I visited the steelwork division of a regional electricity utility. They weld substation frames and brackets in short runs, can't find enough welders, and will tender for six-axis arc welding robots. With the works that follow such tenders, plan on 1,000 a year.

The robot carries torch, wire feeder and wire spool. Control cabinet and welding source are separate.

**Work**
- 5 kg on the tool flange, its centre of mass up to 150 mm ahead of the flange and 100 mm off its axis.
- 1,440 mm reach, from the first axis to the wrist centre.
- 120°/s on the three main axes, 280°/s on the wrist axes. The first axis turns at least 300°.
- The wire stays within 0.5 mm of the taught seam, also where an axis reverses.

**Fit**
- Their crane lifts 280 kg, which must include all equipment and a full spool.
- Existing floor anchors: three M16 studs, one 245 mm ahead of the first axis, two 160 mm behind it and 380 mm apart.
- Tool flange to ISO 9409-1-40-4-M6.
- Their feeder weighs 7 kg and has four M6 feet at 145 x 76 mm. Their 350 A torch is clamped on a diameter of 36 mm. Spools are EN ISO 544 S300 with 15 kg of wire.

**Duty and safety**
- Three shifts among spatter and grinding dust.
- Welding current must not pass through the arm. A torch that hits a fixture must stop the robot.
- The arm holds its pose when power fails, and a fitter can free each axis by hand. It keeps its position count for two years without mains.
- Tender rules bar single-source spares for bearings: catalogue sizes only.

We are an ordinary machine builder with sheet metal, welding, milling, turning, gear cutting and hardening (no tooth grinding), paint and assembly. Foundries, forges, extruders, plastics and rubber moulders, spring makers and electronics assemblers are within reach.

# The design

**What the arm has to hold**

1. **Loads.** With the flange 85 mm from the wrist centre, the payload's centre lies up to √(235² + 100²) = 255 mm from axis 5. It puts 5 x 9.81 x 0.255 = 12.5 N m on axis 5 and 4.9 N m on axis 6. I estimate 45 kg hanging at the elbow. The structural worst case is a main motor that runs away at its peak, 1,000 N m at the joint.

2. **Links.** Axis 2 stands 150 mm ahead of axis 1 and 475 mm up. The lower arm is 600 mm long; the forearm runs 720 mm forward from a point 120 mm above the elbow. With the lower arm leaning 70°, reach is 150 + 600 sin 70° + 730 = 1,444 mm. The load at the elbow then puts 45 x 9.81 x 0.564 = 249 N m on axis 2.

**Keeping weight off the elbow**

3. **Motor 3 sits at the shoulder** and moves the forearm through a 170 mm crank and a parallel rod. A motor at the elbow would add 5.5 x 9.81 x 0.564 = 30 N m to axis 2, before its gears are counted. The price is an elbow range of only 135°. The rod pulls 1,000 / 0.170 = 5.9 kN when square to the crank, and 17 kN at 70° from square, so each end has a 22205 spherical roller bearing (static rating 44 kN). Crank and rod are ductile iron.

4. **Two bare tension springs balance the lower arm.** A counterweight on a 300 mm lever would need 249 / (9.81 x 0.3) = 85 kg, which breaks the crane limit. Each spring has 7 mm wire, 46 coils and about 5.1 N/mm. At full reach it is stretched 209 mm and pulls 1,070 N at 166 mm from axis 2: 355 N m for the pair. Motor 2 is left with about 100 N m and keeps its torque for acceleration.

**Three equal main gears without tooth grinding**

5. **Two spur stages, 143:13 and 105:12, give 96.25:1.** A 4.8 N m motor delivers 4.8 x 96.25 x 0.96 = 443 N m, and 120°/s needs 1,925 of its 2,000 rpm. Bought precision reducers have less play, but their built-in bearings are single-source. The last wheel carries 1,000 / 0.105 = 9.5 kN at peak, on module 2 teeth 32 mm wide in 16MnCr5. Pinion shafts are hobbed in five thickness classes and picked to each wheel, leaving about 0.04 mm of play at the loosest place. Shims preload the taper roller bearings of the output wheels and column.

6. **Axis 1 turns round a fixed, hollow column.** Its wheel and column are one piece, bolted to the base, so the harness rises through the middle and twists over 325 mm instead of winding round the outside. Eight M10 screws hold by friction: 8 x 42 kN x 0.12 x 26.5 mm = 1,070 N m. That is only 7% above the peak, so four 8 mm dowels back them up.

7. **The turning frame is one iron casting** with the deck of gear 1 and both upright gear cases. Iron is affordable here, close to axis 1. The lower arm, elbow housing and forearm tube are A356, since their weight swings. The lower arm has 10 mm walls and large corner radii at its openings, because axis 1 twists it. A gusset ties the elbow's rod lug to its gear chamber.

**A slim wrist among fixtures**

8. **Motors 5 and 6 sit behind the elbow.** At the wrist they would add 4.4 x 9.81 x 0.72 = 31 N m to axis 3 and put two 60 mm square, 160 mm long cases beside the work. Belts, two long shafts, spur pairs and bevel pairs give axis 5 60:16 x 34:13 x 72:14 = 50.4:1. The controller limits axis 5 to 25 N m rated and axis 6 to 12. Motor 6 must also follow axis 5, because its bevel drive passes through that joint, so its belt runs 36:16 and gives 30.3:1.

9. **Motor 4 sits on the elbow housing** and turns the whole tube through 60:1: 0.48 x 60 x 0.96 = 27.6 N m, against 12.5 N m with the wrist bent square.

**Wire, current and collisions**

10. **Feeder above the elbow, spool at the shoulder.** This keeps the torch hose short. A full spool at the elbow would cost 15.7 x 9.81 x 0.564 = 87 N m. The spool hub takes S300 spools up to 103 mm wide.

11. **A 14 mm phenolic disc separates torch and flange.** Its two sets of screws sit on different circles, 40 and 62 mm, so no metal crosses it. A bought collision mount with a switch follows, then a split clamp for the 36 mm torch.

**Cables and position**

12. Every motor has a brake and a resolver. Six buttons on the base each free one brake; with the cabinet dead they need an outside 24 V supply. A board in the base counts the turns on a battery: 1.2 Ah / 45 µA = 3.0 years.

13. The harness runs through the column and inside the lower arm, away from spatter. From its first tie above the column it lies in closed sleeves. Welding hoses run outside, where they can be changed.

**Making 1,000 a year**

- Sand castings: base, frame, sump, covers, lower arm, elbow housing, tube, belt housing, crank and rod. They ask for draft, 3 and 7 mm inside radii, and stock on bored faces.
- Gravity die castings: the wrist fork, whose two halves are one shape, and the tilt housing.
- Spur gears: column, output and tube wheels from forged blanks, the others from bar, except the pinions that come with the motors; hobbed, case-hardened, then ground on journals, bores and seal tracks, but not on the teeth.
- Turned steel: pins, spindles, washers, spring anchors and sheaves, and tool flange.
- Laser-cut sheet, bent where needed: brackets, trays and plates.
- Milled or turned aluminium: elbow lid, drive flange, bearing caps, pinion bridge and torch clamp.
- Made outside to our drawings: springs, rubber damper and measuring board.
- Bought: motors, bearings, seals, bevel gears, belts, torch, feeder, spool hub and the 24 V battery pack that is to go with each robot.

**Assembly and service**

1. Bolt down the base; fit stop pin and dowels.
2. Build the gear unit on a bench, each large wheel going in together with its pinion shaft. Set first-stage play by shifting the motors.
3. Lower the column onto the base and screw it down through its bore.
4. Add lower arm and crank, screwed through the hollow output wheels.
5. Build the upper arm on a bench; hang it on two elbow spindles.
6. Fit rod, springs, harness and connector plate.
7. Fill with oil, calibrate, add welding equipment.

For service, capped windows give access to the wrist belts, and each main gear has its own filler and drain.

**Check against the brief**

- Payload: met on static torque, about 100 of 443 N m on axis 2, 12.5 of 27 on axis 4, 12.5 + 4.9 = 17.4 of 25 on axis 5, whose motor also bears the torque of axis 6, and 4.9 of 12 on axis 6. On axis 3 even all 45 kg hung at the wrist would take 45 x 9.81 x 0.73 = 322 of 443; acceleration is to be tested.
- Reach: met, 1,444 mm.
- Speed: met. The main axes need 1,925 of 2,000 rpm; axis 4 reaches 3,000 / 60 x 6 = 300°/s. Motor 6 must turn for axes 5 and 6 added together, 560°/s when both run at 280. At 3,000 rpm a shaft pulley of 60 teeth, as on axis 5, would allow only 357, so axis 6 has one of 36 and a shorter belt: 357 x 60 / 36 = 595°/s, and still over 12 N m.
- First axis: the arm turns 340°. With hoses fitted the welding program must stay within their reach; whether that leaves the 300° asked for isn't shown, so hose lengths must be worked out and tested.
- Seam within 0.5 mm: missed on reversal. Axis 1 alone gives 0.04 / 105 x 1,440 = 0.55 mm at the wrist centre. The unpicked wrist spur pair gives 0.08 / 13.6 / 5.14 x 428 = 0.49 mm at the wire. The controller must take up each axis's measured play where its teeth change flanks, which under weight isn't always where it reverses; to be proven by test. Until then programs should avoid reversals on a seam. Away from reversals the limit is unproven too: tooth errors and the arm's give must be worked out and measured.
- Mass: met, 245 kg with a part-used spool, about 254 of the 280 allowed with a full one; to be weighed with oil and hoses.
- Floor anchors, flange, feeder, torch and spool: met, with studs at 245, 160 and 380 mm, four M6 on 40, feet at 145 x 76, a 36 clamp and a hub for 103.
- Dust and spatter, insulation, collision stop, brake holding: to be tested. We can't count on insulation within the feeder, and bolted metal to metal it could put welding current into the arm. Its feet therefore stand on 4 mm phenolic flanges, and their screws run in phenolic bushes.
- Freeing axes by hand: the buttons free each brake, given 24 V; the effort to move the arm against its gears is to be tested. A 24 V battery pack with a plug for the base's power socket is to be supplied with each robot and kept beside it, to free anyone pinned in a power cut; it isn't in the model yet. A freed axis can drop, so a warning printed on the connector plate at the buttons says to prop the arm first.
- Position count: three years by calculation; battery ageing to be tested.
- Bearings: met, all catalogue sizes. The spur gears remain our own spares.
- Three shifts: the life of gears, bearings, belts, springs and twisting harness must still be worked out for a welding cycle and run on test.
- Weak spots: I estimate 115 MPa in the elbow gusset and 108 in the lower arm at peak torque, against a yield of 165; both need strain gauges. Three shifts tire cast A356 above about 60, so the controller caps the main axes at their rated 443 N m, which slows acceleration. That leaves 115 x 443 / 1,000 = 51 MPa in the gusset, for the gauges to confirm. The rubber stop of axis 2 would take 1,000 / 0.103 = 9.7 kN in a runaway. Its pad and lug must be worked out for that and tested. So must the buffers of axes 2 and 3. The stop pin of axis 1 would bend with 400 x 1,000 / 443 = 900 MPa, about the yield of its 42CrMo4, and must be made thicker.

**Seam play and the stops of axes 1 to 3**

The model that follows has neither a proven way to take up the gears' play on reversal nor stops of axes 1 to 3 worked out for a runaway. Both hold up its release.

design.py (build123d, millimetres) builds the pieces and their assembly, and ends with product, the parts list, where each made piece names the folder of its shop programs. Its other words: bodies: what moves as one, the first standing still; joins: how the copies of a body hold; joints: a tree, each at 0 in the pose drawn; loops: pins that close a linkage; couples: gears, screws, belts and cables; springs: their two ends; cables: drawn only; order: each copy with the way it comes from, and how far; show: about six seconds of the product at work; stands: false if it is held, hung or bolted down; mounted: what a wall, door or bench holds; yearly: how many are made in a year; spec: the ratings, loads, sizes and flows of such a product; drives: what moves each axis; tools: tool points with their payload; harnesses: wires and cables with their ends, holds and runs, cut to length; tolerances: datums, sizes and fits that matter, by piece. Part 1 of 5:

FILE: design.py
"""Six-axis arc welding robot: parallel-rod arm, 5 kg payload, 1,440 mm reach, with torch, feeder and spool."""

from collections import defaultdict
from contextlib import contextmanager
from functools import cache
from math import acos, atan2, cos, degrees, hypot, pi, radians, sin, tan
from typing import NamedTuple

from build123d import *


X, Y, Z = Vector(1, 0, 0), Vector(0, 1, 0), Vector(0, 0, 1)
SIDES = (1, -1)  # +y carries gear 2, -y gear 3


class Holes(NamedTuple):
    """Like holes in one face. kind: drill, ream, socket (reamed, blind), tap (blind), thread (through), pocket (flat floor), groove (in a bore) or seat (H7, with a lead-in)."""

    kind: str
    d: float
    depth: float
    out: Vector
    mouths: list

    def places(self, lift=0):
        return [at(Vector(p) + self.out * lift, self.out) for p in self.mouths]

    def on(self, place):
        return self._replace(out=way(place, self.out), mouths=[spot(place, *p) for p in self.mouths])

    def then(self, kind, d, depth):
        """Narrower holes that go on from the floors of these."""
        return Holes(kind, d, depth, self.out, [Vector(p) - self.out * self.depth for p in self.mouths])


class Gear(NamedTuple):
    module: float
    teeth: int
    shift: float
    start: float
    end: float

    @property
    def radius(self):
        return self.module * self.teeth / 2

    @property
    def tip(self):
        return round(self.module * (self.teeth + 2 + 2 * self.shift), 2)


def at(point, z_dir, x_dir=None):
    return Location(Plane(point, x_dir=x_dir, z_dir=z_dir))


def spot(place, x=0, y=0, z=0):
    return (place * Pos(x, y, z)).position


def way(place, direction):
    return spot(place, *direction) - place.position


def polar(r, angle, x=0, y=0):
    return (x + r * cos(radians(angle)), y + r * sin(radians(angle)))


def ring_of(count, pcd, z, first=0, x=0):
    return [(*polar(pcd / 2, first + 360 * k / count, x), z) for k in range(count)]


# ---------------------------------------------------------------- links and pose
OFFSET, SHOULDER_Z, LOWER_ARM, ELBOW_RISE, UPPER_ARM, HAND = 150, 475, 600, 120, 720, 85
CRANK_LENGTH = 170
A1, A2, A3, A4, A5, A6 = -4, 13, -5.5, 12, -42, 0  # A3 is taken from the horizon
BASE = Rot(0, 0, 90)  # each link is drawn with its -x forward
FRAME = BASE * Rot(0, 0, A1)
SHOULDER = FRAME * Pos(-OFFSET, 0, SHOULDER_Z)
LOWER = SHOULDER * Rot(0, A2, 0)
CRANK = SHOULDER * Rot(0, A3, 0)
ROD = CRANK * Pos(CRANK_LENGTH, 0, 0) * Rot(0, A2 - A3, 0)
ELBOW = LOWER * Pos(0, 0, LOWER_ARM) * Rot(0, A3 - A2, 0)
TUBE = ELBOW * Pos(0, 0, ELBOW_RISE) * Rot(A4, 0, 0)
WRIST = TUBE * Pos(-UPPER_ARM, 0, 0)
TILT = WRIST * Rot(0, A5, 0)
TOOL = TILT * Rot(A6, 0, 0)
ALONG = at((0, 0, 0), X, Y)  # lays a turned piece along x
OUTWARD = at((0, 0, 0), -X, Y)
ACROSS = {side: at((0, 0, 0), Y * side, X) for side in SIDES}

FINE_PITCH = {12: 1.5, 22: 1}  # oil ports for DIN 906 and DIN 908 plugs; the idler's nut
PITCH = {3: 0.5, 4: 0.7, 5: 0.8, 6: 1, 8: 1.25, 10: 1.5, 16: 2, **FINE_PITCH}
LEAD_IN, DRAFT, PRESSURE_ANGLE = 0.5, 1.2, 20
SEAL_LEAD = (2.25, 5)  # depth and length of the cone that opens a seal's lip, DIN 3760
# The shop has no gear grinder, so the spur gears keep their hobbed flanks and have play for the quench: 0.08 in a mesh, which clears 0.11 of runout
# and centre error. Journals and bores are ground after hardening in a pitch-line chuck, true to the teeth as they then stand
# The shafts stand on fixed, bored centres. Pinion shafts and roll pinions are hobbed in five classes, as drawn and up to 0.06 thicker, and each is
# picked on the rolling tester to leave 0.02 at its wheel's tightest place. That leaves about 0.04 at the loosest, 1.3 arc minutes on a main axis.
BACKLASH, BEVEL_BACKLASH = 0.04, 0.01  # off each tooth; the bevel gears are bought as lapped sets
BLEND, SMALL_BLEND = 7, 3  # inside corners of castings

# ---------------------------------------------------------------- base
BASE_R, BASE_REAR, BASE_HALF = 206, 333, 170
BASE_DECK, BASE_DOME, BASE_BOX, BASE_WALL, BASE_DRAFT, BASE_TOP = 86, 117, 146, 20, 2, 122
SLOPE_ANGLE = 36
SLOPE = Pos(272, 0, 106) * Rot(0, SLOPE_ANGLE, 0)  # the connector face
FEET = [(-245, 0, 32), (160, -190, 30), (160, 190, 30)]  # x, y, height
FOOT_SPOTS = Holes("pocket", 34, BLEND + 2, Z, [(x, y, z + BLEND) for x, y, z in FEET])
FOOT_HOLES = FOOT_SPOTS.then("drill", 18.5, 30)
SHAFT_FOOT = 111
BASE_SEAT = Holes("seat", 80, BASE_TOP - SHAFT_FOOT, Z, [(0, 0, BASE_TOP)])
COLUMN_PCD, CABLE_BORE = 53, 36
# The column's spigot centres it, and its screws, grade 12.9 at 68 N m, carry the torque by friction. Four dowels, tight in the base and a slip fit
# in the column, clock it and back the screws up
BASE_THREADS = Holes("thread", 10, 26, Z, ring_of(8, COLUMN_PCD, SHAFT_FOOT, 22.5))
BASE_DOWELS = Holes("ream", 8, 14, Z, ring_of(4, 64, SHAFT_FOOT))
STOP_SPOT = Holes("pocket", 22, 12, Z, [(-185, 0, 104)])
STOP_SEAT = STOP_SPOT.then("seat", 16, 28)
LIFT_SPOTS = Holes("pocket", 36, 28, Z, [(-40, side * 166, 110) for side in SIDES])
LIFT_THREADS = LIFT_SPOTS.then("tap", 10, 14)
DECK_SPOTS = Holes("pocket", 16, 13, Z, [(38, side * 170, 106) for side in SIDES])
CLAMPING_HOLES = [Holes("drill", 6.6, 40, Z, DECK_SPOTS.mouths), Holes("drill", 6.6, 40, Z, [(x, side * y, 32) for x, y in ((-220, 18), (125, 197)) for side in SIDES])]
PANEL, PANEL_WINDOW, PANEL_T = (118, 290), (90, 262), 4
PANEL_SCREWS = [(x, y, 0) for x in (-52, 52) for y in (-130, 0, 130)]
PANEL_THREADS = Holes("tap", 5, 9, Z, PANEL_SCREWS).on(SLOPE)
BASE_BRACKET_SPOT = Holes("pocket", 36, 2, -Z, [(125, side * 40, 71) for side in SIDES])  # for the cable bracket and the earth screw
BASE_BRACKET_THREAD = BASE_BRACKET_SPOT.then("tap", 5, 10)
STOP_PIN = [-STOP_SEAT.depth, 16.04, 74]  # hardened: the rated torque of axis 1 bends it with 400 MPa
POWER_SOCKET_Y, SIGNAL_SOCKET_Y, BATTERY_Y = -66, -18, 15
BUTTON_D, BUTTONS = 12, [(x, y) for y in (-101, -120) for x in (-24, 0, 24)]  # one to release each brake; printed on the plate beside them: "Prop the arm first. A freed axis can drop."
SOCKET_CUT, SOCKET_SCREWS = (52, 34), [(x, y) for x in (-35, 35) for y in (-16, 16)]  # size 6 B housing
HOOD_GLAND = at((52, 0, 48), X)
BOARD, BOARD_Y, BOARD_GAP, BOARD_T = (80, 100), 78, 10, 1.6
BOARD_HOLES = [(x, y) for x in (-35, 35) for y in (-45, 45)]
BATTERY_SCREWS = [(x, 0) for x in (-34, 34)]
PANEL_TAPS = Holes("thread", 4, PANEL_T, Z, [(x, y + row, PANEL_T) for row, spots in ((POWER_SOCKET_Y, SOCKET_SCREWS), (SIGNAL_SOCKET_Y, SOCKET_SCREWS), (BATTERY_Y, BATTERY_SCREWS)) for x, y in spots])
BRACKET_T, BRACKET_W, BRACKET_FOOT, BRACKET_HEEL, BRACKET_H = 3, 16, 9, 25, 56
BRACKET_EYES = (23, 41)

# ---------------------------------------------------------------- main gears, 96.25 : 1 in two stages
# Heights run along each train's axis from the middle of the robot; x points to the motor.
# The output teeth bear 1,060 MPa on the flank and 200 at the root at the rated torque, 1,600 and 460 at the peak.
WHEEL = Gear(2, 105, -0.4, 74, 106)
PINION = Gear(2, 12, 0.4, 72.75, 107)
FAST_WHEEL = Gear(1, 143, -0.4, 108, 120)
MOTOR_PINION = Gear(1, 13, 0.4, -28, -8)
LAY_X = WHEEL.radius + PINION.radius
MOTOR_X = LAY_X + FAST_WHEEL.radius + MOTOR_PINION.radius
TRAIN_DIP, TRAIN_1_Z = 50, 104
LAY_CUP, ROLL_BEARING = (35, 10), (19, 6)  # seats of the lay shafts, each bored in one holding with the main seat and the dowel holes
TRAIN = {side: at((-OFFSET, 0, SHOULDER_Z), Y * side, way(Rot(0, TRAIN_DIP, 0), X)) for side in SIDES}
CASE = [(0, 0, 132), (MOTOR_X, 0, 78)]
CASE_ROOM = [(0, 0, 111.5), (LAY_X, 0, 76), (MOTOR_X, 0, 44), (LAY_X, 0, 76)]
ARM_FACE, CASE_BACK, CASE_FLOOR, CASE_JOINT, COVER_ROOF, COVER_FACE, MOTOR_FACE, COVER_BOSS = 54, 57, 66, 116, 123, 132, 134, 146
CASE_RIB = [(50, CASE_BACK), (94, CASE_BACK), (94, CASE_FLOOR), (60, 82), (50, 82)]
RIM = [(-120, 0), (261, 0), *[(x, side * y) for x, y in (polar(120, 133), polar(120, 86), (98, 96.5), (162, 78), (220, 61)) for side in SIDES]]
RIM_DOWELS = [polar(120, side * 110) for side in SIDES]
INNER_CONE, OUTER_CONE, LAY_START, LAY_SHOULDER, LAY_END, LAY_PLAY = 87, 123, 61, 121, 132.75, 1
HUB_PCD, HUB_FLOOR = 44, 76
SHIM = 0.5  # picked at assembly to preload a pair of bearings
CORD, GLAND = 2, 1.5  # O-rings, and the depth of their seats
WHEEL_JOURNAL, WHEEL_HUB = 70.02, 86
WHEEL_TRACK, COLUMN_TRACK = 68, BASE_SEAT.d  # the seals' tracks, hardened and ground; they pass through the cones without touching
WHEEL_STEPS = [ARM_FACE, WHEEL_TRACK, INNER_CONE - 20, WHEEL_JOURNAL, WHEEL.start, WHEEL.tip, WHEEL.end, 80, OUTER_CONE, WHEEL_JOURNAL, 143]
WHEEL_BORE = [ARM_FACE, 20, HUB_FLOOR, 62, WHEEL_STEPS[-1]]
DISH_R, DISH_FLOOR, DISH_DRAFT = 94, 95, 7
WHEEL_HOLES = Holes("drill", 10.5, HUB_FLOOR - ARM_FACE, -Z, ring_of(6, HUB_PCD, ARM_FACE))
WHEEL_DOWELS = Holes("ream", 8, HUB_FLOOR - ARM_FACE, -Z, ring_of(2, 52, ARM_FACE, 30))
LAY_STEPS = [LAY_START + LAY_PLAY, 15.01, PINION.start, PINION.tip, PINION.end, 20.04, LAY_SHOULDER, 15.01, LAY_END - LAY_PLAY]
LAY_KEY = (6, 12, 114, 6.5)  # width, length, middle, floor from the axis
FAST_STEPS = [PINION.end, 29, FAST_WHEEL.start, FAST_WHEEL.tip, FAST_WHEEL.end, 29, LAY_SHOULDER]
FAST_BORE = [PINION.end, 20, LAY_SHOULDER]
FAST_HOLES = Holes("drill", 25, FAST_WHEEL.end - FAST_WHEEL.start, Z, ring_of(6, 84, FAST_WHEEL.end, 30))
KEY_PLAY = 0.3
MAIN_MOTOR = dict(side=100, length=140, pilot=80, pcd=115, screw=6, flange=10, shaft=17)
MOTOR_PAD = (102, 102, 10, MOTOR_X)

# Axis 1 takes the same train; its wheel stands still on the base.
LOW_CONE, COLUMN_FLOOR, COLUMN_SHOULDER, HIGH_CONE, COLUMN_TOP = 169, 180, 236, 239.5, 278
COLUMN_WHEEL = WHEEL._replace(start=WHEEL.start + TRAIN_1_Z, end=WHEEL.end + TRAIN_1_Z)
COLUMN_JOURNAL, COLUMN_CONE = 85.02, 23
# The main bearings are first built up with the thinnest shim under the sump's cup, a push fit; the shim that stays is thicker by the end float and 0.05 to 0.10.
COLUMN_SHIM = 1.2
COLUMN_STEPS = [SHAFT_FOOT, COLUMN_TRACK, LOW_CONE - COLUMN_CONE, COLUMN_JOURNAL, LOW_CONE, 96, COLUMN_WHEEL.start, WHEEL.tip, COLUMN_WHEEL.end, 88,
                COLUMN_SHOULDER, COLUMN_JOURNAL, HIGH_CONE + COLUMN_CONE, COLUMN_TRACK, COLUMN_TOP]
COLUMN_BORE = [SHAFT_FOOT, CABLE_BORE, COLUMN_FLOOR, 71, COLUMN_TOP]
COLUMN_HOLES = Holes("drill", 10.5, COLUMN_FLOOR - SHAFT_FOOT, -Z, BASE_THREADS.mouths)
COLUMN_DOWELS = Holes("socket", 8.05, 12, -Z, BASE_DOWELS.mouths)  # ground after hardening, true to the spigot
DOWEL_POSITION = 0.016  # the zone of each dowel hole in base and column
COLUMN_HUB = 122
COLUMN_CAP = [COLUMN_TOP - 8, COLUMN_BORE[-2] + 0.08, COLUMN_TOP, 80, COLUMN_TOP + 2, 98, COLUMN_TOP + 5]  # keeps weld dust out of the column and off its seal
GUIDE, GUIDE_BORE, GUIDE_FLARE = [84, 35, COLUMN_CAP[-1] + 7], 29, 2  # lines the column for the harness
GUIDE_CORE, GUIDE_GROOVE, GUIDE_CLIP = 33, 1.6, COLUMN_CAP[-1]  # DIN 471; the guide is pushed through the cap as far as this circlip
COLUMN_CAP_BORE = [COLUMN_CAP[0], GUIDE[1] - 0.05, COLUMN_CAP[-1]]

# ---------------------------------------------------------------- turning frame and its covers
SUMP_FOOT, SUMP_UNDER, FRAME_FOOT, FRAME_ROOF, FRAME_DECK, MOTOR_1_Z, FRAME_SIDE = 128, 170, 188, 228, 238, 240, 134
FRAME_BLOCK = [(-138, FRAME_FOOT), (45, FRAME_FOOT), (45, FRAME_DECK), (0, 270), (-150, 400), (-198, 352)]
FRAME_POCKET = [(-144, FRAME_DECK), (-30, FRAME_DECK), (-30, 300), (-181, 338)]
APRON_TOP, APRON_R, APRON_GAP, POCKET_R = 292, 110, 85, 45
SPRING_ANCHOR, SPRING_Y, EAR_T = (22, 165), 80, 8  # from axis 2
SPRING_EAR = [(-4, 112, 8), (70, 95, 8), (62, 190, 10), (14, 190, 10)]
EAR_HOLES = {side: Holes("drill", 10.2, EAR_T + 2, Y * side, [(SPRING_ANCHOR[0] - OFFSET, side * CASE_JOINT, SHOULDER_Z + SPRING_ANCHOR[1])]) for side in SIDES}
CASE_CUP = Holes("seat", 100, 19, Z, [(0, 0, 86)])
CASE_SEAL = CASE_CUP.then("seat", 90, 8)
CASE_BORE = CASE_SEAL.then("pocket", 76, 3)
LAY_SEAT = Holes("seat", *LAY_CUP, Z, [(LAY_X, 0, LAY_START + LAY_CUP[1])])
CASE_THREADS = Holes("tap", 8, 17, Z, [(*p, CASE_JOINT) for p in RIM])
CASE_DOWELS = Holes("ream", 6, 9, Z, [(*p, CASE_JOINT) for p in RIM_DOWELS])
CASE_HOLES = [CASE_CUP, CASE_SEAL, CASE_BORE, LAY_SEAT, CASE_THREADS, CASE_DOWELS]
DECK_CUP = Holes("seat", 120, 34.5, -Z, [(0, 0, FRAME_ROOF)])
DECK_SEAL = DECK_CUP.then("seat", 100, 11.5)
DECK_BORE = DECK_SEAL.then("pocket", COLUMN_TRACK + 5, 5)
DECK_THREADS = Holes("tap", 8, 18, -Z, [(*p, FRAME_FOOT) for p in RIM])
DECK_DOWELS = Holes("ream", 6, 9, -Z, [(*p, FRAME_FOOT) for p in RIM_DOWELS])
FILLER_ANGLE = -50  # gear 1 is filled to the top of its upper main bearing
OIL_WAY = Holes("pocket", 24, DECK_CUP.depth + 2, -Z, [(*polar(DECK_CUP.d / 2, FILLER_ANGLE), FRAME_ROOF)])  # leads oil and air past that bearing's cup
FILLER_THREAD = Holes("thread", 12, 14, Z, [(*polar(64, FILLER_ANGLE), COLUMN_TOP)])
DRAIN_THREADS = Holes("thread", 12, 12, X, [(52, side * 100, 289) for side in SIDES])  # at the bottom of gears 2 and 3
DRAIN_WAYS = DRAIN_THREADS._replace(kind="drill", d=DRAIN_THREADS.d - PITCH[DRAIN_THREADS.d], depth=72)
DECK_HOLES = [DECK_CUP, OIL_WAY, DECK_SEAL, DECK_BORE, Holes("seat", LAY_CUP[0], LAY_END + SHIM + TRAIN_1_Z - FRAME_ROOF, -Z, [(LAY_X, 0, FRAME_ROOF)]),
              Holes("pocket", 80.4, 15, -Z, [(MOTOR_X, 0, FRAME_ROOF)]), DECK_THREADS, DECK_DOWELS]  # the motor shifts in its hole to set the backlash
MOTOR_1_THREADS = [Holes(kind, 6, 12, Z, ring_of(4, MAIN_MOTOR["pcd"], MOTOR_1_Z, first, MOTOR_X)[:2]) for kind, first in (("tap", -45), ("thread", 135))]
MOTOR_GLAND, MOTOR_1_GLAND = (Holes("pocket", 86, GLAND, Z, [(MOTOR_X, 0, z)]) for z in (MOTOR_FACE, MOTOR_1_Z))
CAP_GLAND = Holes("pocket", 106, GLAND, Z, [(0, 0, COVER_BOSS)])
FRAME_BRACKET_Z = 320
FRAME_BRACKET_THREAD = Holes("tap", 5, 10, Z, [(59, 27, FRAME_BRACKET_Z)])  # beside the rod's way
FRAME_PLUG_SPOT = Holes("pocket", 30, 2, -Y, [(-10, -FRAME_SIDE, 208)])
FRAME_PLUG_THREAD = FRAME_PLUG_SPOT.then("thread", 12, 23)
SUMP_NECK = [(0, SUMP_FOOT), (112, SUMP_FOOT), (118, 134), (119, 150), (123, 153), (124, SUMP_UNDER + 1), (0, SUMP_UNDER + 1)]
SUMP_FLOOR, SUMP_LEDGE, SUMP_LUG = 180, 174, 17
SUMP_WELL = [(72, 141), (104, 141), (106, 185), (69, 185)]
SUMP_BASIN = [(0, SUMP_LEDGE), (106, SUMP_LEDGE), (110, 178), (110.5, 185), (0, 185)]  # under the wheel's rim
SUMP_CUP = Holes("seat", 120, SUMP_LEDGE - LOW_CONE + COLUMN_CONE + COLUMN_SHIM, Z, [(0, 0, SUMP_LEDGE)])
SUMP_SEAL = SUMP_CUP.then("seat", 100, 12 - COLUMN_SHIM)
NECK_SINKS, TAIL_SINKS = (Holes("pocket", 15, z - SUMP_FOOT, -Z, [(*p, SUMP_FOOT) for p in RIM if (p[0] < 50) == neck]) for neck, z in ((True, 163), (False, 177)))
SUMP_DRAIN = Holes("thread", 12, 20, Vector(polar(1, 55)), [(*polar(123, 55), 147)])
SUMP_HOLES = [SUMP_CUP, SUMP_SEAL, SUMP_SEAL.then("pocket", COLUMN_TRACK + 5, 6.5), Holes("seat", LAY_CUP[0], SUMP_LEDGE - LAY_START - TRAIN_1_Z, Z, [(LAY_X, 0, SUMP_LEDGE)]),
              Holes("drill", 9, 26, Z, DECK_THREADS.mouths), Holes("ream", 6.02, 8, Z, DECK_DOWELS.mouths)]
COVER_SEAM = 1.5  # chamfer round each cover's joint
COVER_SINKS = Holes("pocket", 15, 1, Z, [(*p, COVER_FACE) for p in RIM])
COVER_PLUG_SPOTS = Holes("pocket", 24, 1, Z, [(-25, side * 92, COVER_FACE) for side in SIDES])  # oil level and filler
CAP_PCD, CAP_T = 116, 6
CAP_THREADS = Holes("tap", 6, 12, Z, ring_of(4, CAP_PCD, COVER_BOSS, 45))
MOTOR_THREADS = Holes("thread", 6, MOTOR_FACE - CASE_JOINT, Z, ring_of(4, MAIN_MOTOR["pcd"], MOTOR_FACE, 45, MOTOR_X))
COVER_OUTSIDE = [COVER_SINKS, COVER_SINKS.then("drill", 9, 15), COVER_PLUG_SPOTS, COVER_PLUG_SPOTS.then("thread", 12, 12), CAP_THREADS, CAP_GLAND, MOTOR_THREADS, MOTOR_GLAND]
COVER_INSIDE = [Holes("seat", 100, 26, -Z, [(0, 0, COVER_ROOF)]), Holes("seat", LAY_CUP[0], LAY_END + SHIM - COVER_ROOF, -Z, [(LAY_X, 0, COVER_ROOF)]),
                Holes("pocket", 80.4, 14, -Z, [(MOTOR_X, 0, COVER_ROOF)]), Holes("ream", 6.02, 8, -Z, CASE_DOWELS.mouths)]
CAP_STEPS = [WHEEL_STEPS[-1] + SHIM, 99.9, COVER_BOSS, 130, COVER_BOSS + CAP_T]
CAP_BORE = [CAP_STEPS[0], 92, COVER_BOSS]

# ---------------------------------------------------------------- lower arm, crank, rod and springs
# Axis 1 twists the arm, so its openings have round corners, its bridges are blended in and the casting is aged to T6
ARM_FRONT, ARM_WALL, HUB_R, HUB_HALF, HEAD_R, HEAD_HALF = -60, 10, 92, 51, 40, 32
ARM_ROWS = [(30, 56, 42), (400, 47, 31), (530, 43, 31)]  # height, rear face, half width
ARM_WINDOW, ARM_BRIDGES = (40, 136, 10, 0, 592), (192, 320, 465)
ARM_CORNERS, ROOM_CORNERS, BUFFER_BLEND = (6, 6), (4, 8), 5  # corners: rear, front
CRANK_WAY, CRANK_WAY_R, CRANK_ROOM = (12, 24, 92, 205), 20, 32.5  # front, far side, foot and top of the opening that the crank swings into
ARM_CLAMPING_HOLES = [Holes("drill", 9, HUB_HALF, Y * side, [(x, side * HUB_HALF, z) for x, z in ((-62, 35), (-50, -50), (62, -35), (0, 549))]) for side in SIDES]
MARK_SHELF = (44, 12, 3, -30, 112)  # carries the calibration mark of axis 2
SHELF_HOLES = Holes("drill", 4, MARK_SHELF[1], Z, [(MARK_SHELF[3] + side * 10, -46, MARK_SHELF[4] + MARK_SHELF[1] / 2) for side in SIDES])
TIE_HOLES = Holes("drill", 6, 8, X, [(-6.5, side * 8, z) for z in ARM_BRIDGES for side in SIDES])
HAND_HOLES = [(36, 60, 16, 0, ARM_BRIDGES[1]), (40, 100, 16, 0, 445)]  # in the rear face
DAMPER, DAMPER_X, DAMPER_AT, DAMPER_LIP = (42, 66, 12), -95, (24, 8), 9  # its lip overhangs the pad, so that rubber meets the frame's lug
DAMPER_TOOTH, TOOTH_H = (30, 14, 3, 0, -16), 8  # cast on the pad; it backs the lip
DAMPER_THREAD = Holes("thread", 6, 14, -X, [(DAMPER_X, *DAMPER_AT)])
DAMPER_PAD = at(DAMPER_THREAD.mouths[0], -X, -Y)
STOP_2, STOP_3 = 70.5, (-70.5, 65.5)  # where the buffers touch: the lower arm's lean, and the crank's angle to the lower arm
BUFFER_D, BUFFER_H, ROD_EYE_R = 25, 12, 34
LEAN_BUFFER = Holes("tap", 6, 12, X, [(60, 40, 116)])
STOP_LUGS = [(30, 30, 3, -113.5, DAMPER_AT[1] - DAMPER[1] / 2 - 14.5, 6), (30, 32, 3, LEAN_BUFFER.mouths[0][0] + BUFFER_H + 15, LEAN_BUFFER.mouths[0][2], 30)]  # on the frame, as the leaning arm sees them
EYE_STOPS = [polar(CRANK_LENGTH, -angle, 0, z) for angle, z in zip(STOP_3, (0, LOWER_ARM))]
EYE_BUFFERS = Holes("thread", 6, 14, X, [(x - ROD_EYE_R - BUFFER_H, 0, z) for x, z in EYE_STOPS])  # one for each eye of the rod, on bridges inside the arm
ARM_THREADS = Holes("thread", 10, 19, Z, ring_of(6, HUB_PCD, ARM_FACE)).on(ACROSS[1])
ARM_DOWELS = Holes("ream", 8, 19, Z, WHEEL_DOWELS.mouths).on(ACROSS[1])
ARM_SEAT = Holes("seat", 100, 16, -Y, [(0, -HUB_HALF, 0)])
SPINDLE_SINKS = {side: Holes("pocket", 34.5, 4, Y * side, [(0, side * HEAD_HALF, LOWER_ARM)]) for side in SIDES}
SPINDLE_SEATS = {side: SPINDLE_SINKS[side].then("seat", 20, 10) for side in SIDES}
SPINDLE_THREAD = SPINDLE_SEATS[1].then("thread", 16, 36)
CRANK_FACE, CRANK_BACK, CRANK_SHOULDER, CRANK_HUB = 14, 31, 35, 70.02
CRANK_WEB = (43, 26)  # radii at the hub and at the pin; the web is solid, since the rod pulls beside it
PIN_D, PIN_END, PIN_BOSS = 28, 45, 52
CRANK_THREADS = Holes("tap", 10, 20, Z, ring_of(6, HUB_PCD, ARM_FACE))
CRANK_DOWELS = Holes("ream", 8, 12, Z, WHEEL_DOWELS.mouths)
PIN_GROOVE = 27  # a set screw in it keeps each rod pin
CRANK_SET_THREAD = Holes("thread", 6, 14, X, [(CRANK_LENGTH + PIN_BOSS / 2 + 1, 0, PIN_GROOVE)])
CRANK_EYE = Holes("seat", PIN_D, PIN_END - CRANK_FACE + 1, -Z, [(CRANK_LENGTH, 0, CRANK_FACE)])
# Each eye has a spherical roller bearing, C0 44 kN; the peak torque puts 5.9 kN into the rod, and 17 kN at the end of its swing.
ROD_HALF, ROD_BEARING, ROD_SHANK = 13, 9, 11  # half widths
ROD_DEPTH, ROD_SET = 24, 12  # at the crank the shank is set behind the eye, to pass between the arm and motor 1
ROD_MOUTH = 16  # each outer ring lies between a shoulder and a circlip, for which the eye is wider on this side
ROD_SEATS = Holes("seat", 51.98, ROD_MOUTH + ROD_BEARING, Z, [(x, 0, ROD_MOUTH) for x in (0, LOWER_ARM)])  # 52 N7
ROD_SHOULDERS = Holes("seat", 45, ROD_HALF - ROD_BEARING + 1, -Z, [(x, 0, -ROD_HALF) for x in (0, LOWER_ARM)])
ROD_GROOVES = Holes("groove", 55, 2.15, -Z, [(x, 0, ROD_BEARING) for x in (0, LOWER_ARM)])  # DIN 472
ROD_PIN = [0.5 - PIN_END, PIN_D + 0.04, -PIN_GROOVE - 3.2, 25, -PIN_GROOVE + 3.2, PIN_D + 0.04, -CRANK_FACE, 32, -ROD_BEARING, 25.01, ROD_BEARING - 0.2]
ROD_PIN_THREAD = Holes("tap", 8, 14, Z, [(0, 0, ROD_PIN[-1])])
END_WASHER, END_WASHER_BORE = [0, 26, 4], [0, 8.5, 4]
ROD_WASHER, ROD_WASHER_BORE = [0, 32, ROD_MOUTH - ROD_BEARING], [*END_WASHER_BORE, 15, ROD_MOUTH - ROD_BEARING]
SHEAVE_HALF = 8
# The spindle's collar is drawn onto the arm with 30 kN, 59 MPa, and stays shut to 170 N m.
# That takes 100 N m, which a ring spanner puts on the hexagon with 170 MPa; the bar is bought quenched and tempered to 30 HRC.
SPINDLE_HEX, SPINDLE_NUT = (16, 61.5), (52, 61)  # across flats, from; the nut's thread
ELBOW_CONE, SHEAVE_WASHER = 15, 1
SPINDLE_SHOULDER = SPINDLE_NUT[0] - ELBOW_CONE - SHIM
SPINDLE = [1, 16, 14.5, 13, 18.5, 19.99, HEAD_HALF - SPINDLE_SINKS[1].depth, 34, HEAD_HALF - 0.2, 28, SPINDLE_SHOULDER, 20, SPINDLE_NUT[1], 18.3,
           SPRING_Y - SHEAVE_HALF - 0.2 - SHEAVE_WASHER, 15.95, SPRING_Y + SHEAVE_HALF + 0.2]
SPINDLE_END_THREAD = Holes("tap", 8, 14, Z, [(0, 0, SPINDLE[-1])])
SHEAVE, SHEAVE_BORE = [0, 39.5, 4, 46, SHEAVE_HALF], [0, 16, SHEAVE_HALF]
ANCHOR = [SPRING_Y - SHEAVE_HALF - 0.2, 15.95, SPRING_Y + SHEAVE_HALF + 0.2, 27, CASE_JOINT - EAR_T]
ANCHOR_BORE = [ANCHOR[0], 10.2, ANCHOR[-1]]
SPRING_D, SPRING_WIRE, SPRING_COILS, SPRING_FREE = 54, 7, 46, 425  # free length
HOOK_R = (SPRING_D - SPRING_WIRE) / 2
SPRING_ENDS = {side: (spot(SHOULDER, SPRING_ANCHOR[0], side * SPRING_Y, SPRING_ANCHOR[1]), spot(ELBOW, 0, side * SPRING_Y)) for side in SIDES}
SPRING_FITTED = round((SPRING_ENDS[1][1] - SPRING_ENDS[1][0]).length + 2 * HOOK_R, 1)

# ---------------------------------------------------------------- elbow housing and gear 4, 60 : 1; heights run rearward along axis 4
BARREL = Pos(0, 0, ELBOW_RISE) * ALONG
BARREL_R, BARREL_FRONT, CHAMBER_FRONT, CHAMBER_FLOOR, CHAMBER_JOINT, LID_FACE = 62, -145, 36, 48, 80, 90
EAR_IN, EAR_OUT, EAR_R, LOBE_R, PAD_Y = 34, 50, 55, 36, 68
# A gusset ties the lobe's boss to the gear chamber and carries the rod's force in the rod's own plane. It fills the wedge between the lower arm's
# farthest swing and the belt housing. The casting is aged to T6, yield 165 MPa; at the end of the elbow's range the gusset bears 50 MPa at the
# rated torque and 115 at the peak, and the pin moves 0.3 sideways
LOBE_BOSS, GUSSET_SIDE = 64, 4
GUSSET = [(46, 25, 4), (154, -17), (CRANK_LENGTH, 0), (CRANK_LENGTH, 28), (135, 35), (46, 35, 1)]  # x, z
GUSSET_ROOT = [(46, 30), (90, 30), (90, 35), (78, 35, 6), (78, 58), (46, 58)]
GUSSET_PLAN = [(30, -EAR_IN - 4), (171, -EAR_IN - 4), (171, -CRANK_FACE - 1), (130, -CRANK_FACE - 1, 10), (100, GUSSET_SIDE, 10), (30, GUSSET_SIDE)]  # x, y
LOBE_LEDGE = [(-46, 34, 2), (-46, 50, 1), (-50, 50, 2), (-61, 43, 2), (-61, 34, 2)]  # y, z; on the lobe's outer edge
LEDGE_ROWS, LEDGE_ROOT = [(52, 0.2), (72, 1), (132, 1), (162, 0.2)], (-45, 32)  # x and share of that section; both ends run out toward the root
TUBE_WHEEL = Gear(1, 130, -0.4, 61, 73)
ROLL_PINION = Gear(1, 13, 0.4, 59, 78)
ROLL_WHEEL = Gear(0.8, 78, -0.4, 50, 57)
ROLL_MOTOR_PINION = Gear(0.8, 13, 0.4, -22, -8)
ROLL_ANGLE = 67.5
ROLL_LAY = polar(TUBE_WHEEL.radius + ROLL_PINION.radius, ROLL_ANGLE)
ROLL_MOTOR = polar(ROLL_WHEEL.radius + ROLL_MOTOR_PINION.radius, 139, *ROLL_LAY)
MOTOR_4 = at((*ROLL_MOTOR, CHAMBER_FRONT), -Z, Y)
WRIST_MOTOR = dict(side=60, length=160, pilot=50, pcd=70, screw=5, flange=7, shaft=14)  # its shaft end is made to order
SLIM_MOTOR = dict(side=40, length=120, pilot=30, pcd=46, screw=4, flange=5, shaft=8)
MOTOR_TONGUE = 170
CHAMBER = [(0, 0, 82), (*ROLL_LAY, 52), (*ROLL_MOTOR, 31)]
CHAMBER_ROOM = [(0, 0, 69), (*ROLL_LAY, 37), (*ROLL_MOTOR, 17)]
LID_SCREWS = [*[polar(75.5, a) for a in (-65, -10, 150, 190, 235)], *[polar(44.5, a, *ROLL_LAY) for a in (15, 75)], polar(24, 135, *ROLL_MOTOR)]
LID_THREADS = Holes("tap", 5, 12, Z, [(*p, CHAMBER_JOINT) for p in LID_SCREWS])
LID_DOWELS = Holes("ream", 4, 7, Z, [(*polar(75.5, a), CHAMBER_JOINT) for a in (-35, 170)])
FRONT_BEARING, REAR_BEARING = -133, 20
REAR_SEAT = Holes("seat", 100, CHAMBER_FLOOR - REAR_BEARING, Z, [(0, 0, CHAMBER_FLOOR)])
CHAMBER_HOLES = [REAR_SEAT, Holes("seat", *ROLL_BEARING, Z, [(*ROLL_LAY, CHAMBER_FLOOR)]), Holes("pocket", 14, 1, Z, [(*ROLL_LAY, CHAMBER_FLOOR - 6)]),
                 Holes("pocket", SLIM_MOTOR["pilot"] + 0.4, 15, Z, [(*ROLL_MOTOR, CHAMBER_FLOOR)]), LID_THREADS, LID_DOWELS]
FRONT_SEAT = Holes("seat", 110, FRONT_BEARING + 16 - BARREL_FRONT, -Z, [(0, 0, BARREL_FRONT)])
CHAMBER_PLUGS = [Holes("thread", 12, 14, out, [out * 82 + Z * 64]).on(BARREL) for out in (X, Vector(polar(1, -76)))]  # filler of gear 4, and its drain beside the gusset
MOTOR_4_THREADS = Holes("tap", 4, 6, Z, ring_of(4, SLIM_MOTOR["pcd"], 0, 45)).on(BARREL * MOTOR_4)
EAR_SEATS = {side: Holes("seat", 42, 13, Y * side, [(0, side * EAR_OUT, 0)]) for side in SIDES}
EAR_SEALS = {side: EAR_SEATS[side].then("pocket", 35, 4) for side in SIDES}
MARK_THREAD = Holes("tap", 5, 11, -Y, [(13, -EAR_OUT, -31)])  # its screw is the calibration mark of axis 3
LOBE_SET_THREAD = Holes("thread", 6, (LOBE_BOSS - PIN_D) / 2 + 1, X, [(CRANK_LENGTH + LOBE_BOSS / 2, -PIN_GROOVE, 0)])
LOBE_EYE = Holes("seat", PIN_D, PIN_END - CRANK_FACE, Y, [(CRANK_LENGTH, -CRANK_FACE, 0)])
LOAD_THREADS = Holes("tap", 8, 12.5, -Y, [(x, -PAD_Y, ELBOW_RISE) for x in (-110, 2)])  # blind, in the thick walls between the bearing seats
LID_HOLES = [Holes("seat", 90, 10, -Z, [(0, 0, CHAMBER_JOINT)]), Holes("seat", *ROLL_BEARING, -Z, [(*ROLL_LAY, CHAMBER_JOINT)]), Holes("pocket", 14, 1, -Z, [(*ROLL_LAY, CHAMBER_JOINT + 6)]),
             Holes("drill", 5.5, 10, -Z, LID_THREADS.mouths), Holes("ream", 4.02, 10, -Z, LID_DOWELS.mouths)]
ROLL_LAY_PLAY = 0.3  # end float between its two ball bearings
ROLL_LAY_STEPS = [42.5, 8, CHAMBER_FLOOR, 10.02, ROLL_PINION.start, ROLL_PINION.tip, ROLL_PINION.end, 10.8, CHAMBER_JOINT - ROLL_LAY_PLAY, 8, 85.5]
ROLL_KEY = (3, 8, 54, 3.2)
ROLL_STEPS, ROLL_BORE = [ROLL_WHEEL.start, ROLL_WHEEL.tip, ROLL_WHEEL.end, 18, ROLL_PINION.start], [ROLL_WHEEL.start, 10, ROLL_PINION.start]
TUBE_END, SHAFT_END, DRIVE_FRONT, DRIVE_FACE, BELT_ROOF, BELT_BACK = -147, 50, 100, 112, 155, 163
TUBE_SHAFT = [-182, 80.09, TUBE_END, 88, FRONT_BEARING, 80.01, -115, 76, REAR_BEARING - 1, 70, SHAFT_END]  # a piece apart from the arm tube, which is too long for the lathe
TUBE_BORE, TUBE_FUNNEL, TUBE_PCD, TUBE_CLOCK, TUBE_PIN_X = 50, 8, 60, -12, -172  # the funnel leads the long shafts in
TUBE_SHAFT_THREADS = Holes("tap", 5, 16, Z, ring_of(6, TUBE_PCD, TUBE_SHAFT[-1], TUBE_CLOCK))
TUBE_SHAFT_PINS = [Holes("socket", 6, 11, Y * side, [(0, side * 41, TUBE_PIN_X)]) for side in SIDES]
TUBE_TRACK = 75
TUBE_WHEEL_STEPS = [REAR_BEARING + 16 + SHIM, 77, TUBE_WHEEL.start, TUBE_WHEEL.tip, TUBE_WHEEL.end, TUBE_TRACK, DRIVE_FRONT]
TUBE_WHEEL_BORE = [TUBE_WHEEL_STEPS[0], TUBE_SHAFT[-2] - 0.02, SHAFT_END, TUBE_BORE, DRIVE_FRONT]  # ground, a light press that centres the wheel
TUBE_WHEEL_HOLES = Holes("drill", 6.5, DRIVE_FRONT - SHAFT_END, Z, ring_of(6, TUBE_PCD, DRIVE_FRONT, TUBE_CLOCK))

# ---------------------------------------------------------------- arm tube, x from the elbow, and wrist, x from the wrist centre
WRIST_R, WRIST_HALF, WRIST_BACK, WRIST_BRIDGE, FORK_GAP, DRUM_R, DRUM_HALF, NECK_GAP = 50, 41, 72, 57, 17, 48.5, 16.6, 25.5
TUBE_MOUTH = WRIST_BACK - UPPER_ARM
TUBE_ROWS = [(TUBE_MOUTH, 96, 100, 42), (-166, 110, 110, 54)]  # x, width, height, corner radius
TUBE_ROOM = [(TUBE_MOUTH, 87, 78, 36), (-580, 86, 78, 36), (-550, 87, 90, 38), (-215, 97, 97, 47), (-186, 72, 72, 35)]
TUBE_POCKET, POCKET_FLOOR = (-621, 24, 32), 46  # middle, length, width
LUG_HALF, LUG_Z = 22, 60
POCKET_DRAINS = [Holes("drill", 5, 10, Y * side, [(-615, side * (LUG_HALF + 2), z) for z in (-51, 51)]) for side in SIDES]
TUBE_SEAT = Holes("seat", 80, 36, X, [(TUBE_END, 0, 0)])
TUBE_PAD_Z, TUBE_PADS = 72, {1: (-288, -218), -1: (-262, -218)}  # holes of the upper and the lower pad
TUBE_PINS = [Holes("ream", 6, 28, Z * side, [(TUBE_PIN_X, 0, side * 58)]) for side in SIDES]
TUBE_PAD_THREADS = [Holes("tap", 6, 9, Z * side, [(x, 0, side * TUBE_PAD_Z) for x in TUBE_PADS[side]]) for side in SIDES]
WRIST_BOLTS, WRIST_DOWEL = [(9, side * 54) for side in SIDES], (14, 44)  # a key reaches the bolts straight past the tilt drum
TUBE_THREADS = Holes("thread", 6, 17, -X, [(TUBE_MOUTH, side * y, z) for y, z in WRIST_BOLTS for side in SIDES])
TUBE_DOWELS = Holes("ream", 4, 7, -X, [(TUBE_MOUTH, side * WRIST_DOWEL[0], side * WRIST_DOWEL[1]) for side in SIDES])
# Each wrist axis: belt 60 : 16 (36 : 16 on axis 6, whose motor also follows axis 5), spur pair 34 : 13, bevel pair 72 : 14
CROWN_TEETH, BEVEL_TEETH, BEVEL_FACE, BEVEL_Y = 72, 14, 9, 28
# The mitre pair of axis 6 bears 1,020 MPa on the flank and 250 at the root at the rated torque, 1,460 and 520 at the peak.
MITRE_MODULE, MITRE_TEETH, MITRE_FACE, MITRE_BACK, MITRE_HUB, MITRE_END, MITRE_PIN = 2, 18, 8, 21, 22, 29, 25
CROWN_RECESS, CROWN_WEB, CROWN_PCD = 42, 4, 32
WRIST_WHEEL = Gear(0.8, 34, -0.4, 75, 83)
WRIST_PINION = Gear(0.8, 13, 0.4, 74, 84)
LONG_SHAFT_AT = polar(WRIST_WHEEL.radius + WRIST_PINION.radius, 220, BEVEL_Y)
# Each bevel pinion runs in two needle bearings, C0 7.1 kN, between two thrust washers; the peak torque puts 3.7 kN on the front one.
BEVEL_BEARING, NEEDLE_W, THRUST_T, END_PLAY, WHEEL_PIN_X, SOCKET_PIN_X = 39, 12, 1, 0.05, 87, 120
PIN_SPRING = 0.08  # coiled pins take the torque of the hardened hubs; they are drawn solid and this much over their holes
BEVEL_SEAT = Holes("seat", 19, WRIST_BACK - BEVEL_BEARING, X, [(WRIST_BACK, BEVEL_Y, 0)])
SHAFT_SEAT = Holes("ream", 10, 9, X, [(WRIST_BACK, *LONG_SHAFT_AT)])
# A bridge on the back of the fork holds a second needle bush behind each drive pinion's teeth
BRIDGE_PLATE, BRIDGE_EYE_R, BRIDGE_FOOT_R, BRIDGE_ANGLE = (96, 108), 14.5, 6, 55
BRIDGE_SCREW, BRIDGE_DOWEL = polar(19, BRIDGE_ANGLE), polar(10, BRIDGE_ANGLE)
BRIDGE_SEATS = Holes("seat", 21, BRIDGE_PLATE[1] - BRIDGE_PLATE[0], -Z, [(side * LONG_SHAFT_AT[0], side * LONG_SHAFT_AT[1], BRIDGE_PLATE[0]) for side in SIDES])
BRIDGE_HOLES, BRIDGE_DOWELS = (Holes(kind, d, depth, -Z, [(side * x, side * y, WRIST_BACK) for side in SIDES])
                               for kind, d, depth, (x, y) in (("drill", 5.5, BRIDGE_PLATE[1] - WRIST_BACK, BRIDGE_SCREW), ("ream", 4, 6, BRIDGE_DOWEL)))
BRIDGE_FIXINGS = [Holes("tap", 5, 10.5, X, [(WRIST_BACK, *BRIDGE_SCREW)]), Holes("ream", 4.02, 7, X, [(WRIST_BACK, *BRIDGE_DOWEL)])]
KEEPER_THREADS = Holes("tap", 4, 9, X, [(WRIST_BACK, BEVEL_Y, side * 12.6) for side in SIDES])
GREASE_SPOT = Holes("pocket", 12, 7, Y, [(50, 46, -21)])
GREASE_THREAD = GREASE_SPOT.then("tap", 6, 13.5)
GREASE_WAY = Holes("drill", 5, 43, X, [(WRIST_BACK, 22.5, GREASE_SPOT.mouths[0][2])])  # from the plug to the spur pair and to the room of the bevel gears

WRIST_REAR_HOLES = [GREASE_WAY, BEVEL_SEAT, BEVEL_SEAT.then("pocket", 17, 14), SHAFT_SEAT, KEEPER_THREADS, *BRIDGE_FIXINGS, Holes("ream", 4.02, 7, X, [(WRIST_BACK, *WRIST_DOWEL)]),
                    Holes("drill", 6.6, WRIST_BACK - WRIST_BRIDGE, X, [(WRIST_BACK, y, z) for y, z in WRIST_BOLTS])]
CROWN_ROOM = Holes("pocket", 76, 9, -Y, [(0, FORK_GAP, 0)])
HEAD_ROOM = CROWN_ROOM.then("pocket", CROWN_RECESS, 4)
TILT_SEAT = HEAD_ROOM.then("seat", 26, 8)
FORK_X, FORK_STOCK = (WRIST_BRIDGE + WRIST_BACK) / 2, 2
FORK_DOWELS = Holes("ream", 4, 7, -Y, [(FORK_X, 0, side * 41) for side in SIDES])
WRIST_INNER_HOLES = [CROWN_ROOM, HEAD_ROOM, TILT_SEAT, TILT_SEAT.then("pocket", 22, 5), Holes("tap", 5, 12, -Y, [(FORK_X, 0, -28)]), Holes("drill", 5.5, 36, -Y, [(FORK_X, 0, 28)]), FORK_DOWELS]
FORK_SINK = Holes("pocket", 10, 13, Y, [(FORK_X, 48, 28)])
WRIST_WHEEL_STEPS, WRIST_WHEEL_BORE = [WRIST_BACK + END_PLAY, 16, WRIST_WHEEL.start, WRIST_WHEEL.tip, WRIST_WHEEL.end, 16, 91], [WRIST_BACK + END_PLAY, 10, 91]
WRIST_PINION_STEPS = [64, 6, 73, 8, WRIST_PINION.start, WRIST_PINION.tip, WRIST_PINION.end, 8.8, BRIDGE_PLATE[0] - 1, 15, 129]  # it floats in its two needle bushes
PINION_SOCKET = Holes("socket", 10, 18, Z, [(0, 0, WRIST_PINION_STEPS[-1])])
SHAFT_BEARING, SHAFT_BEARING_W, SLEEVES = 104, 5, (4, 25)  # the bearing in the drive flange locates each long shaft: cross pin, sleeve and pulley inside, a circlip outside
LONG_SHAFT, SHAFT_FLAT, MOTOR_FLAT = (WRIST_PINION_STEPS[-1] - PINION_SOCKET.depth + 1 - UPPER_ARM, 160, 10), (DRIVE_FACE + 2, 4.3, BELT_ROOF - 1), 3.5  # from, to, d; flat from, height, to
SHAFT_PINS = (SOCKET_PIN_X - UPPER_ARM, SHAFT_BEARING - 1.5)
SPACER, SPACER_BORE = ([0, d, BEVEL_SEAT.depth - 2 * (NEEDLE_W + THRUST_T)] for d in (18.9, 15))
BIG_PULLEY, PULLEY_6, SMALL_PULLEY, BELT_PITCH, BELT_PLANES, BELT_W, PULLEY_W = 60, 36, 16, 3, (126.5, 140.3), 9, 11
DRIVE_ANGLE = degrees(atan2(LONG_SHAFT_AT[1], LONG_SHAFT_AT[0]))
MOTOR_SPREAD = 44.2  # where a belt of 219 is taut
WRIST_MOTOR_AT = polar(MOTOR_SPREAD, DRIVE_ANGLE + 90)
DRIVE_D = 158
DRIVE_STEPS = [DRIVE_FRONT - 2, TUBE_BORE - 0.2, DRIVE_FRONT, DRIVE_D, DRIVE_FACE]
DRIVE_SEATS = Holes("seat", 19, DRIVE_FACE - SHAFT_BEARING, Z, [(side * LONG_SHAFT_AT[0], side * LONG_SHAFT_AT[1], DRIVE_FACE) for side in SIDES])
CLIP_GROOVES = Holes("groove", 20, 1.1, -Z, [(x, y, SHAFT_BEARING + SHAFT_BEARING_W) for x, y, _ in DRIVE_SEATS.mouths])  # DIN 472
DRIVE_SINKS = Holes("pocket", 10, 6, Z, ring_of(6, TUBE_PCD, DRIVE_FACE, TUBE_CLOCK))
BELT_RIM = 72.5
BELT_SCREWS = [polar(BELT_RIM, DRIVE_ANGLE + a) for a in (30, 150, 210, 330)]
# Behind its pulley each long shaft has a second bearing, which floats between a sleeve and the floor of its seat in the dowelled belt housing
END_BEARING, END_FLOAT, END_SLEEVES = BELT_ROOF, 0.6, (22, 1)
END_SEATS = Holes("seat", DRIVE_SEATS.d, SHAFT_BEARING_W + END_FLOAT, -Z, [(x, y, END_BEARING) for x, y, _ in DRIVE_SEATS.mouths])
BELT_DOWELS = [polar(BELT_RIM, DRIVE_ANGLE + a) for a in (0, 180)]
DRIVE_DOWELS, BELT_DOWEL_HOLES = (Holes("ream", d, 7, out, [(*p, DRIVE_FACE) for p in BELT_DOWELS]) for d, out in ((4, Z), (4.02, -Z)))
DRIVE_HOLES = [DRIVE_SEATS, DRIVE_SEATS.then("drill", 14, 6), DRIVE_SINKS, DRIVE_SINKS.then("drill", 5.5, 6), Holes("thread", 5, 12, Z, [(*p, DRIVE_FACE) for p in BELT_SCREWS]), DRIVE_DOWELS]
# Each motor stands on a plate that slides in slots, straight away from its shaft, to tension the belt
MOTOR_PLATE, MOTOR_PLATE_T, BELT_TRAVEL = [(-49, 33), (-49, -10), (-28, -31), (28, -31), (49, -10), (49, 33)], 6, 3
PLATE_SLOTS = [(side * 40, y) for side in SIDES for y in (-4, 22)]
SLOT_ANGLE = degrees(atan2(MOTOR_SPREAD, -hypot(*LONG_SHAFT_AT)))
MOTOR_PLATES = {side: at((side * WRIST_MOTOR_AT[0], side * WRIST_MOTOR_AT[1], BELT_BACK), Z, (-side * LONG_SHAFT_AT[0], -side * LONG_SHAFT_AT[1], 0)) for side in SIDES}
BELT_SLIDE = 0.76  # motor 6 stands this much farther out in its slots, where its belt of 177 is taut
MOTOR_FEET = {1: MOTOR_PLATES[1] * Pos(*polar(-BELT_SLIDE, SLOT_ANGLE)), -1: MOTOR_PLATES[-1]}
WRIST_MOTOR_THREADS = Holes("thread", 5, MOTOR_PLATE_T, Z, ring_of(4, WRIST_MOTOR["pcd"], MOTOR_PLATE_T, 45))
PLATE_THREADS = Holes("thread", 5, 12, Z, [spot(place, *p) for place in MOTOR_PLATES.values() for p in PLATE_SLOTS])
BELT_SINKS = Holes("pocket", 10, 16, Z, [(*p, BELT_BACK) for p in BELT_SCREWS])
BELT_HOLES = [Holes("pocket", 36, BELT_BACK - BELT_ROOF + 1, Z, [p.position for p in MOTOR_PLATES.values()]), BELT_SINKS, BELT_SINKS.then("drill", 5.5, 35), PLATE_THREADS]
# Through a window beside each motor a finger lays the belt on the pulley and tries its tension
WINDOW_ANGLE = DRIVE_ANGLE + 55
WINDOW_SPOTS = [Holes("pocket", 38, 3, out, [out * 80 + Z * 134]) for out in (Vector(polar(side, WINDOW_ANGLE)) for side in SIDES)]
WINDOWS = [spots.then("pocket", 32, 7) for spots in WINDOW_SPOTS]
NECK_END, SPIGOT_D, CROWN_BOSS, MITRE_SLOT, AXLE_LENGTH = 75, MITRE_HUB - 0.04, CROWN_RECESS - 1, (-MITRE_END - 4, -11, 40), 75
# The flange runs in a needle bearing, C0 11.5 kN, and a 6003, C0 3.25 kN; peak torque and payload put 4.3 and 2.6 kN on them.
NOSE_SEAT = Holes("seat", 35, 15, -X, [(-NECK_END, 0, 0)])
TAIL_SEAT = NOSE_SEAT.then("seat", 24, 25)
NOSE_BEARING = NECK_END - NOSE_SEAT.depth
TAIL_BEARING = NOSE_BEARING - TAIL_SEAT.depth
CROWN_THREADS = Holes("tap", 4, 9, -Y, [(x, -MITRE_BACK, z) for x, z in (polar(CROWN_PCD / 2, a) for a in range(-90, 91, 45))])
DRIVE_PINS = [(*polar(MITRE_HUB / 2, side * 67.5), MITRE_END) for side in SIDES]  # round keys, half in a crown wheel's bore and half in the hub that it sits on
DRIVE_PIN_HOLES = Holes("ream", 4, MITRE_END - MITRE_BACK + 2, Z, DRIVE_PINS)
SPIGOT_PIN_HOLES = DRIVE_PIN_HOLES._replace(kind="pocket").on(ACROSS[-1])
CROWN_RELIEFS = {side: Holes("pocket", 74, 0.4, Y * side, [(0, side * DRUM_HALF, 0)]) for side in SIDES}
MITRE_ROOM = CROWN_RELIEFS[1].then("pocket", 41, 5.7)
# The idler of axis 6 has a long hub with two needle bushes 20 apart, C0 5.1 kN; the peak torque puts 1.9 kN on the outer one. A nut clamps its
# crown wheel on the back of the mitre teeth with 10 kN, which stays shut to 55 N m of tilt
IDLER_START, IDLER_NECK, IDLER_BUSH = -1, 18, 10
IDLER_ROOM = Holes("pocket", IDLER_NECK + 1, MITRE_ROOM.mouths[0].Y - IDLER_START + 1 - SHIM + END_PLAY, Y, MITRE_ROOM.mouths)
IDLER_NUT, NUT_SLOT = [MITRE_BACK + CROWN_WEB, 34, MITRE_END - 0.2], (4, 2)  # width and depth of its four slots
IDLER_THREAD = Holes("thread", MITRE_HUB, IDLER_NUT[2] - IDLER_NUT[0], Z, [(0, 0, IDLER_NUT[2])])
AXLE_HOLE = IDLER_ROOM.then("ream", 9.98, 29)
FACE_SEAL = (82, 92, 2.4)  # bore, outside and depth of the groove in each side of the drum
# Tool flange: ISO 9409-1-40-4-M6
FLANGE_STEPS, FLANGE_BORE = [14, 14, MITRE_END, 15, TAIL_BEARING - 1, 16, NOSE_BEARING, 17, 70, 21, 71, 28, 77, 50, HAND], [HAND - 4, 25, HAND]
FLANGE_THREADS = Holes("thread", 6, 8, Z, ring_of(4, 40, HAND))
FLANGE_DOWEL = Holes("ream", 6, 8, Z, ring_of(1, 40, HAND, 45))

# ---------------------------------------------------------------- welding equipment
MOUNT_BACK, MOUNT_FRONT, HOLDER_FACE, WASHER_T = 99, 152, 163, 1.6
INSULATOR = [HAND - 3, 24.9, HAND, 78, MOUNT_BACK]
# Flanged steel bushes go through the disc from both sides, 14 mm apart, so that every screw is tightened on metal
LIMITER, LIMITER_BORE = [HAND, 9.04, HAND + 6, 13, HAND + 8], [HAND, 6.4, HAND + 8]
INSERT, INSERT_BORE = [MOUNT_BACK - 11, 11, MOUNT_BACK - 9, 8.04, MOUNT_BACK], [MOUNT_BACK - 11, 5, MOUNT_BACK]
INSULATOR_SINKS = Holes("pocket", 13.5, MOUNT_BACK - LIMITER[2], Z, ring_of(4, 40, MOUNT_BACK))
INSERT_SINKS = Holes("pocket", 11.5, INSERT[2] - HAND, -Z, ring_of(4, 62, HAND, 45))
LIMITER_SEATS, INSERT_SEATS = INSULATOR_SINKS.then("ream", 9, 6), INSERT_SINKS.then("ream", 8, 9)
INSULATOR_DOWEL = Holes("ream", 6, 7, -Z, FLANGE_DOWEL.mouths)
MOUNT_DOWELS = Holes("ream", 4, 7, Z, ring_of(2, 40, MOUNT_BACK, 135))  # two dowels locate each joint from here to the torch
MOUNT_SINKS = Holes("pocket", 9.5, 8, Z, [(x, y, MOUNT_FRONT) for x, y, _ in INSERT_SINKS.mouths])
TORCH_SLANT, TORCH_BEND, TORCH_D = 31, 22, 36
TORCH = at((-235, 0, 165), way(Rot(0, -TORCH_SLANT, 0), X), way(Rot(0, -TORCH_SLANT, 0), -Z))  # z up the handle, x toward the holder
CLAMP_LENGTH, CLAMP_HALF, CLAMP_GAP, HOLDER_HALF = 42, 28, 0.5, 10
HOLDER_EDGE = [(-192, 101, 10), (-HOLDER_FACE, 68, 10), (-HOLDER_FACE, -18), (-187, -18), (-187, 26, 10), (-218, 64, 10)]
HOLDER_FOOT_HOLES = Holes("drill", 6.6, 24, -X, [(-187, 0, z) for z in (-9, 9)])
HOLDER_FOOT_SINKS = HOLDER_FOOT_HOLES._replace(kind="pocket", d=11, depth=6)
FOOT_DOWELS = Holes("socket", 4, 7, X, [(-HOLDER_FACE, side * 6, -side * 14) for side in SIDES])
LAP_SCREWS, LAP_DOWELS, LAP_END = [(42, 3), (60, -15)], [(42, -15), (60, 3)], 68
HOLDER_DOWELS = Holes("ream", 4.02, 2 * HOLDER_HALF, -Y, [(x, -HOLDER_HALF, z) for x, z in LAP_DOWELS]).on(TORCH)
SADDLE_DOWELS = Holes("ream", 4, 10, Y, [(x, HOLDER_HALF + 10, z) for x, z in LAP_DOWELS])
HOLDER_SINKS = Holes("pocket", 10, 5, -Y, [(x, -HOLDER_HALF, z) for x, z in LAP_SCREWS]).on(TORCH)
LAP_THREADS = Holes("thread", 5, 10, Y, [(x, HOLDER_HALF + 10, z) for x, z in LAP_SCREWS])
CLAMP_THREADS = Holes("tap", 4, 10, -X, [(CLAMP_GAP, y, z) for y in (-23, 23) for z in (-13, 13)])
CAP_HOLES = Holes("drill", 4.5, 22, X, [(-CLAMP_GAP, y, z) for _, y, z in CLAMP_THREADS.mouths])
CAP_LUG = 8
CAP_SINKS = Holes("pocket", 8, 13, -X, [(-CAP_LUG - 13, y, z) for _, y, z in CLAMP_THREADS.mouths])
NECK_STRAIGHT, NECK_R, NECK_TAIL, NOZZLE_LENGTH = 100, 80, 42, 92
NOZZLE = Pos(NECK_R, 0, -NECK_STRAIGHT) * Rot(0, -TORCH_BEND, 0) * Pos(-NECK_R, 0, -NECK_TAIL) * Rot(180, 0, 0)
GUARD_START, GUARD_R, GUARD_TURN, GUARD_TAIL = 150, 130, 65, 45
HOSE_END = TORCH * Pos(GUARD_R, 0, GUARD_START) * Rot(0, GUARD_TURN, 0) * Pos(-GUARD_R, 0, GUARD_TAIL)
CARRIER_T, CARRIER_Y, JOGGLE_X, JOGGLE_ANGLE = 8, 88, 13, 30
CARRIER_EDGE = [(-128, 103), (250, 103), (270, 128), (270, 228), (84, 228), (84, 137), (-128, 137)]
TRAY, TRAY_Z, TRAY_T, TRAY_SKIRT = (96, 296, 34), 234, 4, 198  # from x, to x, far edge
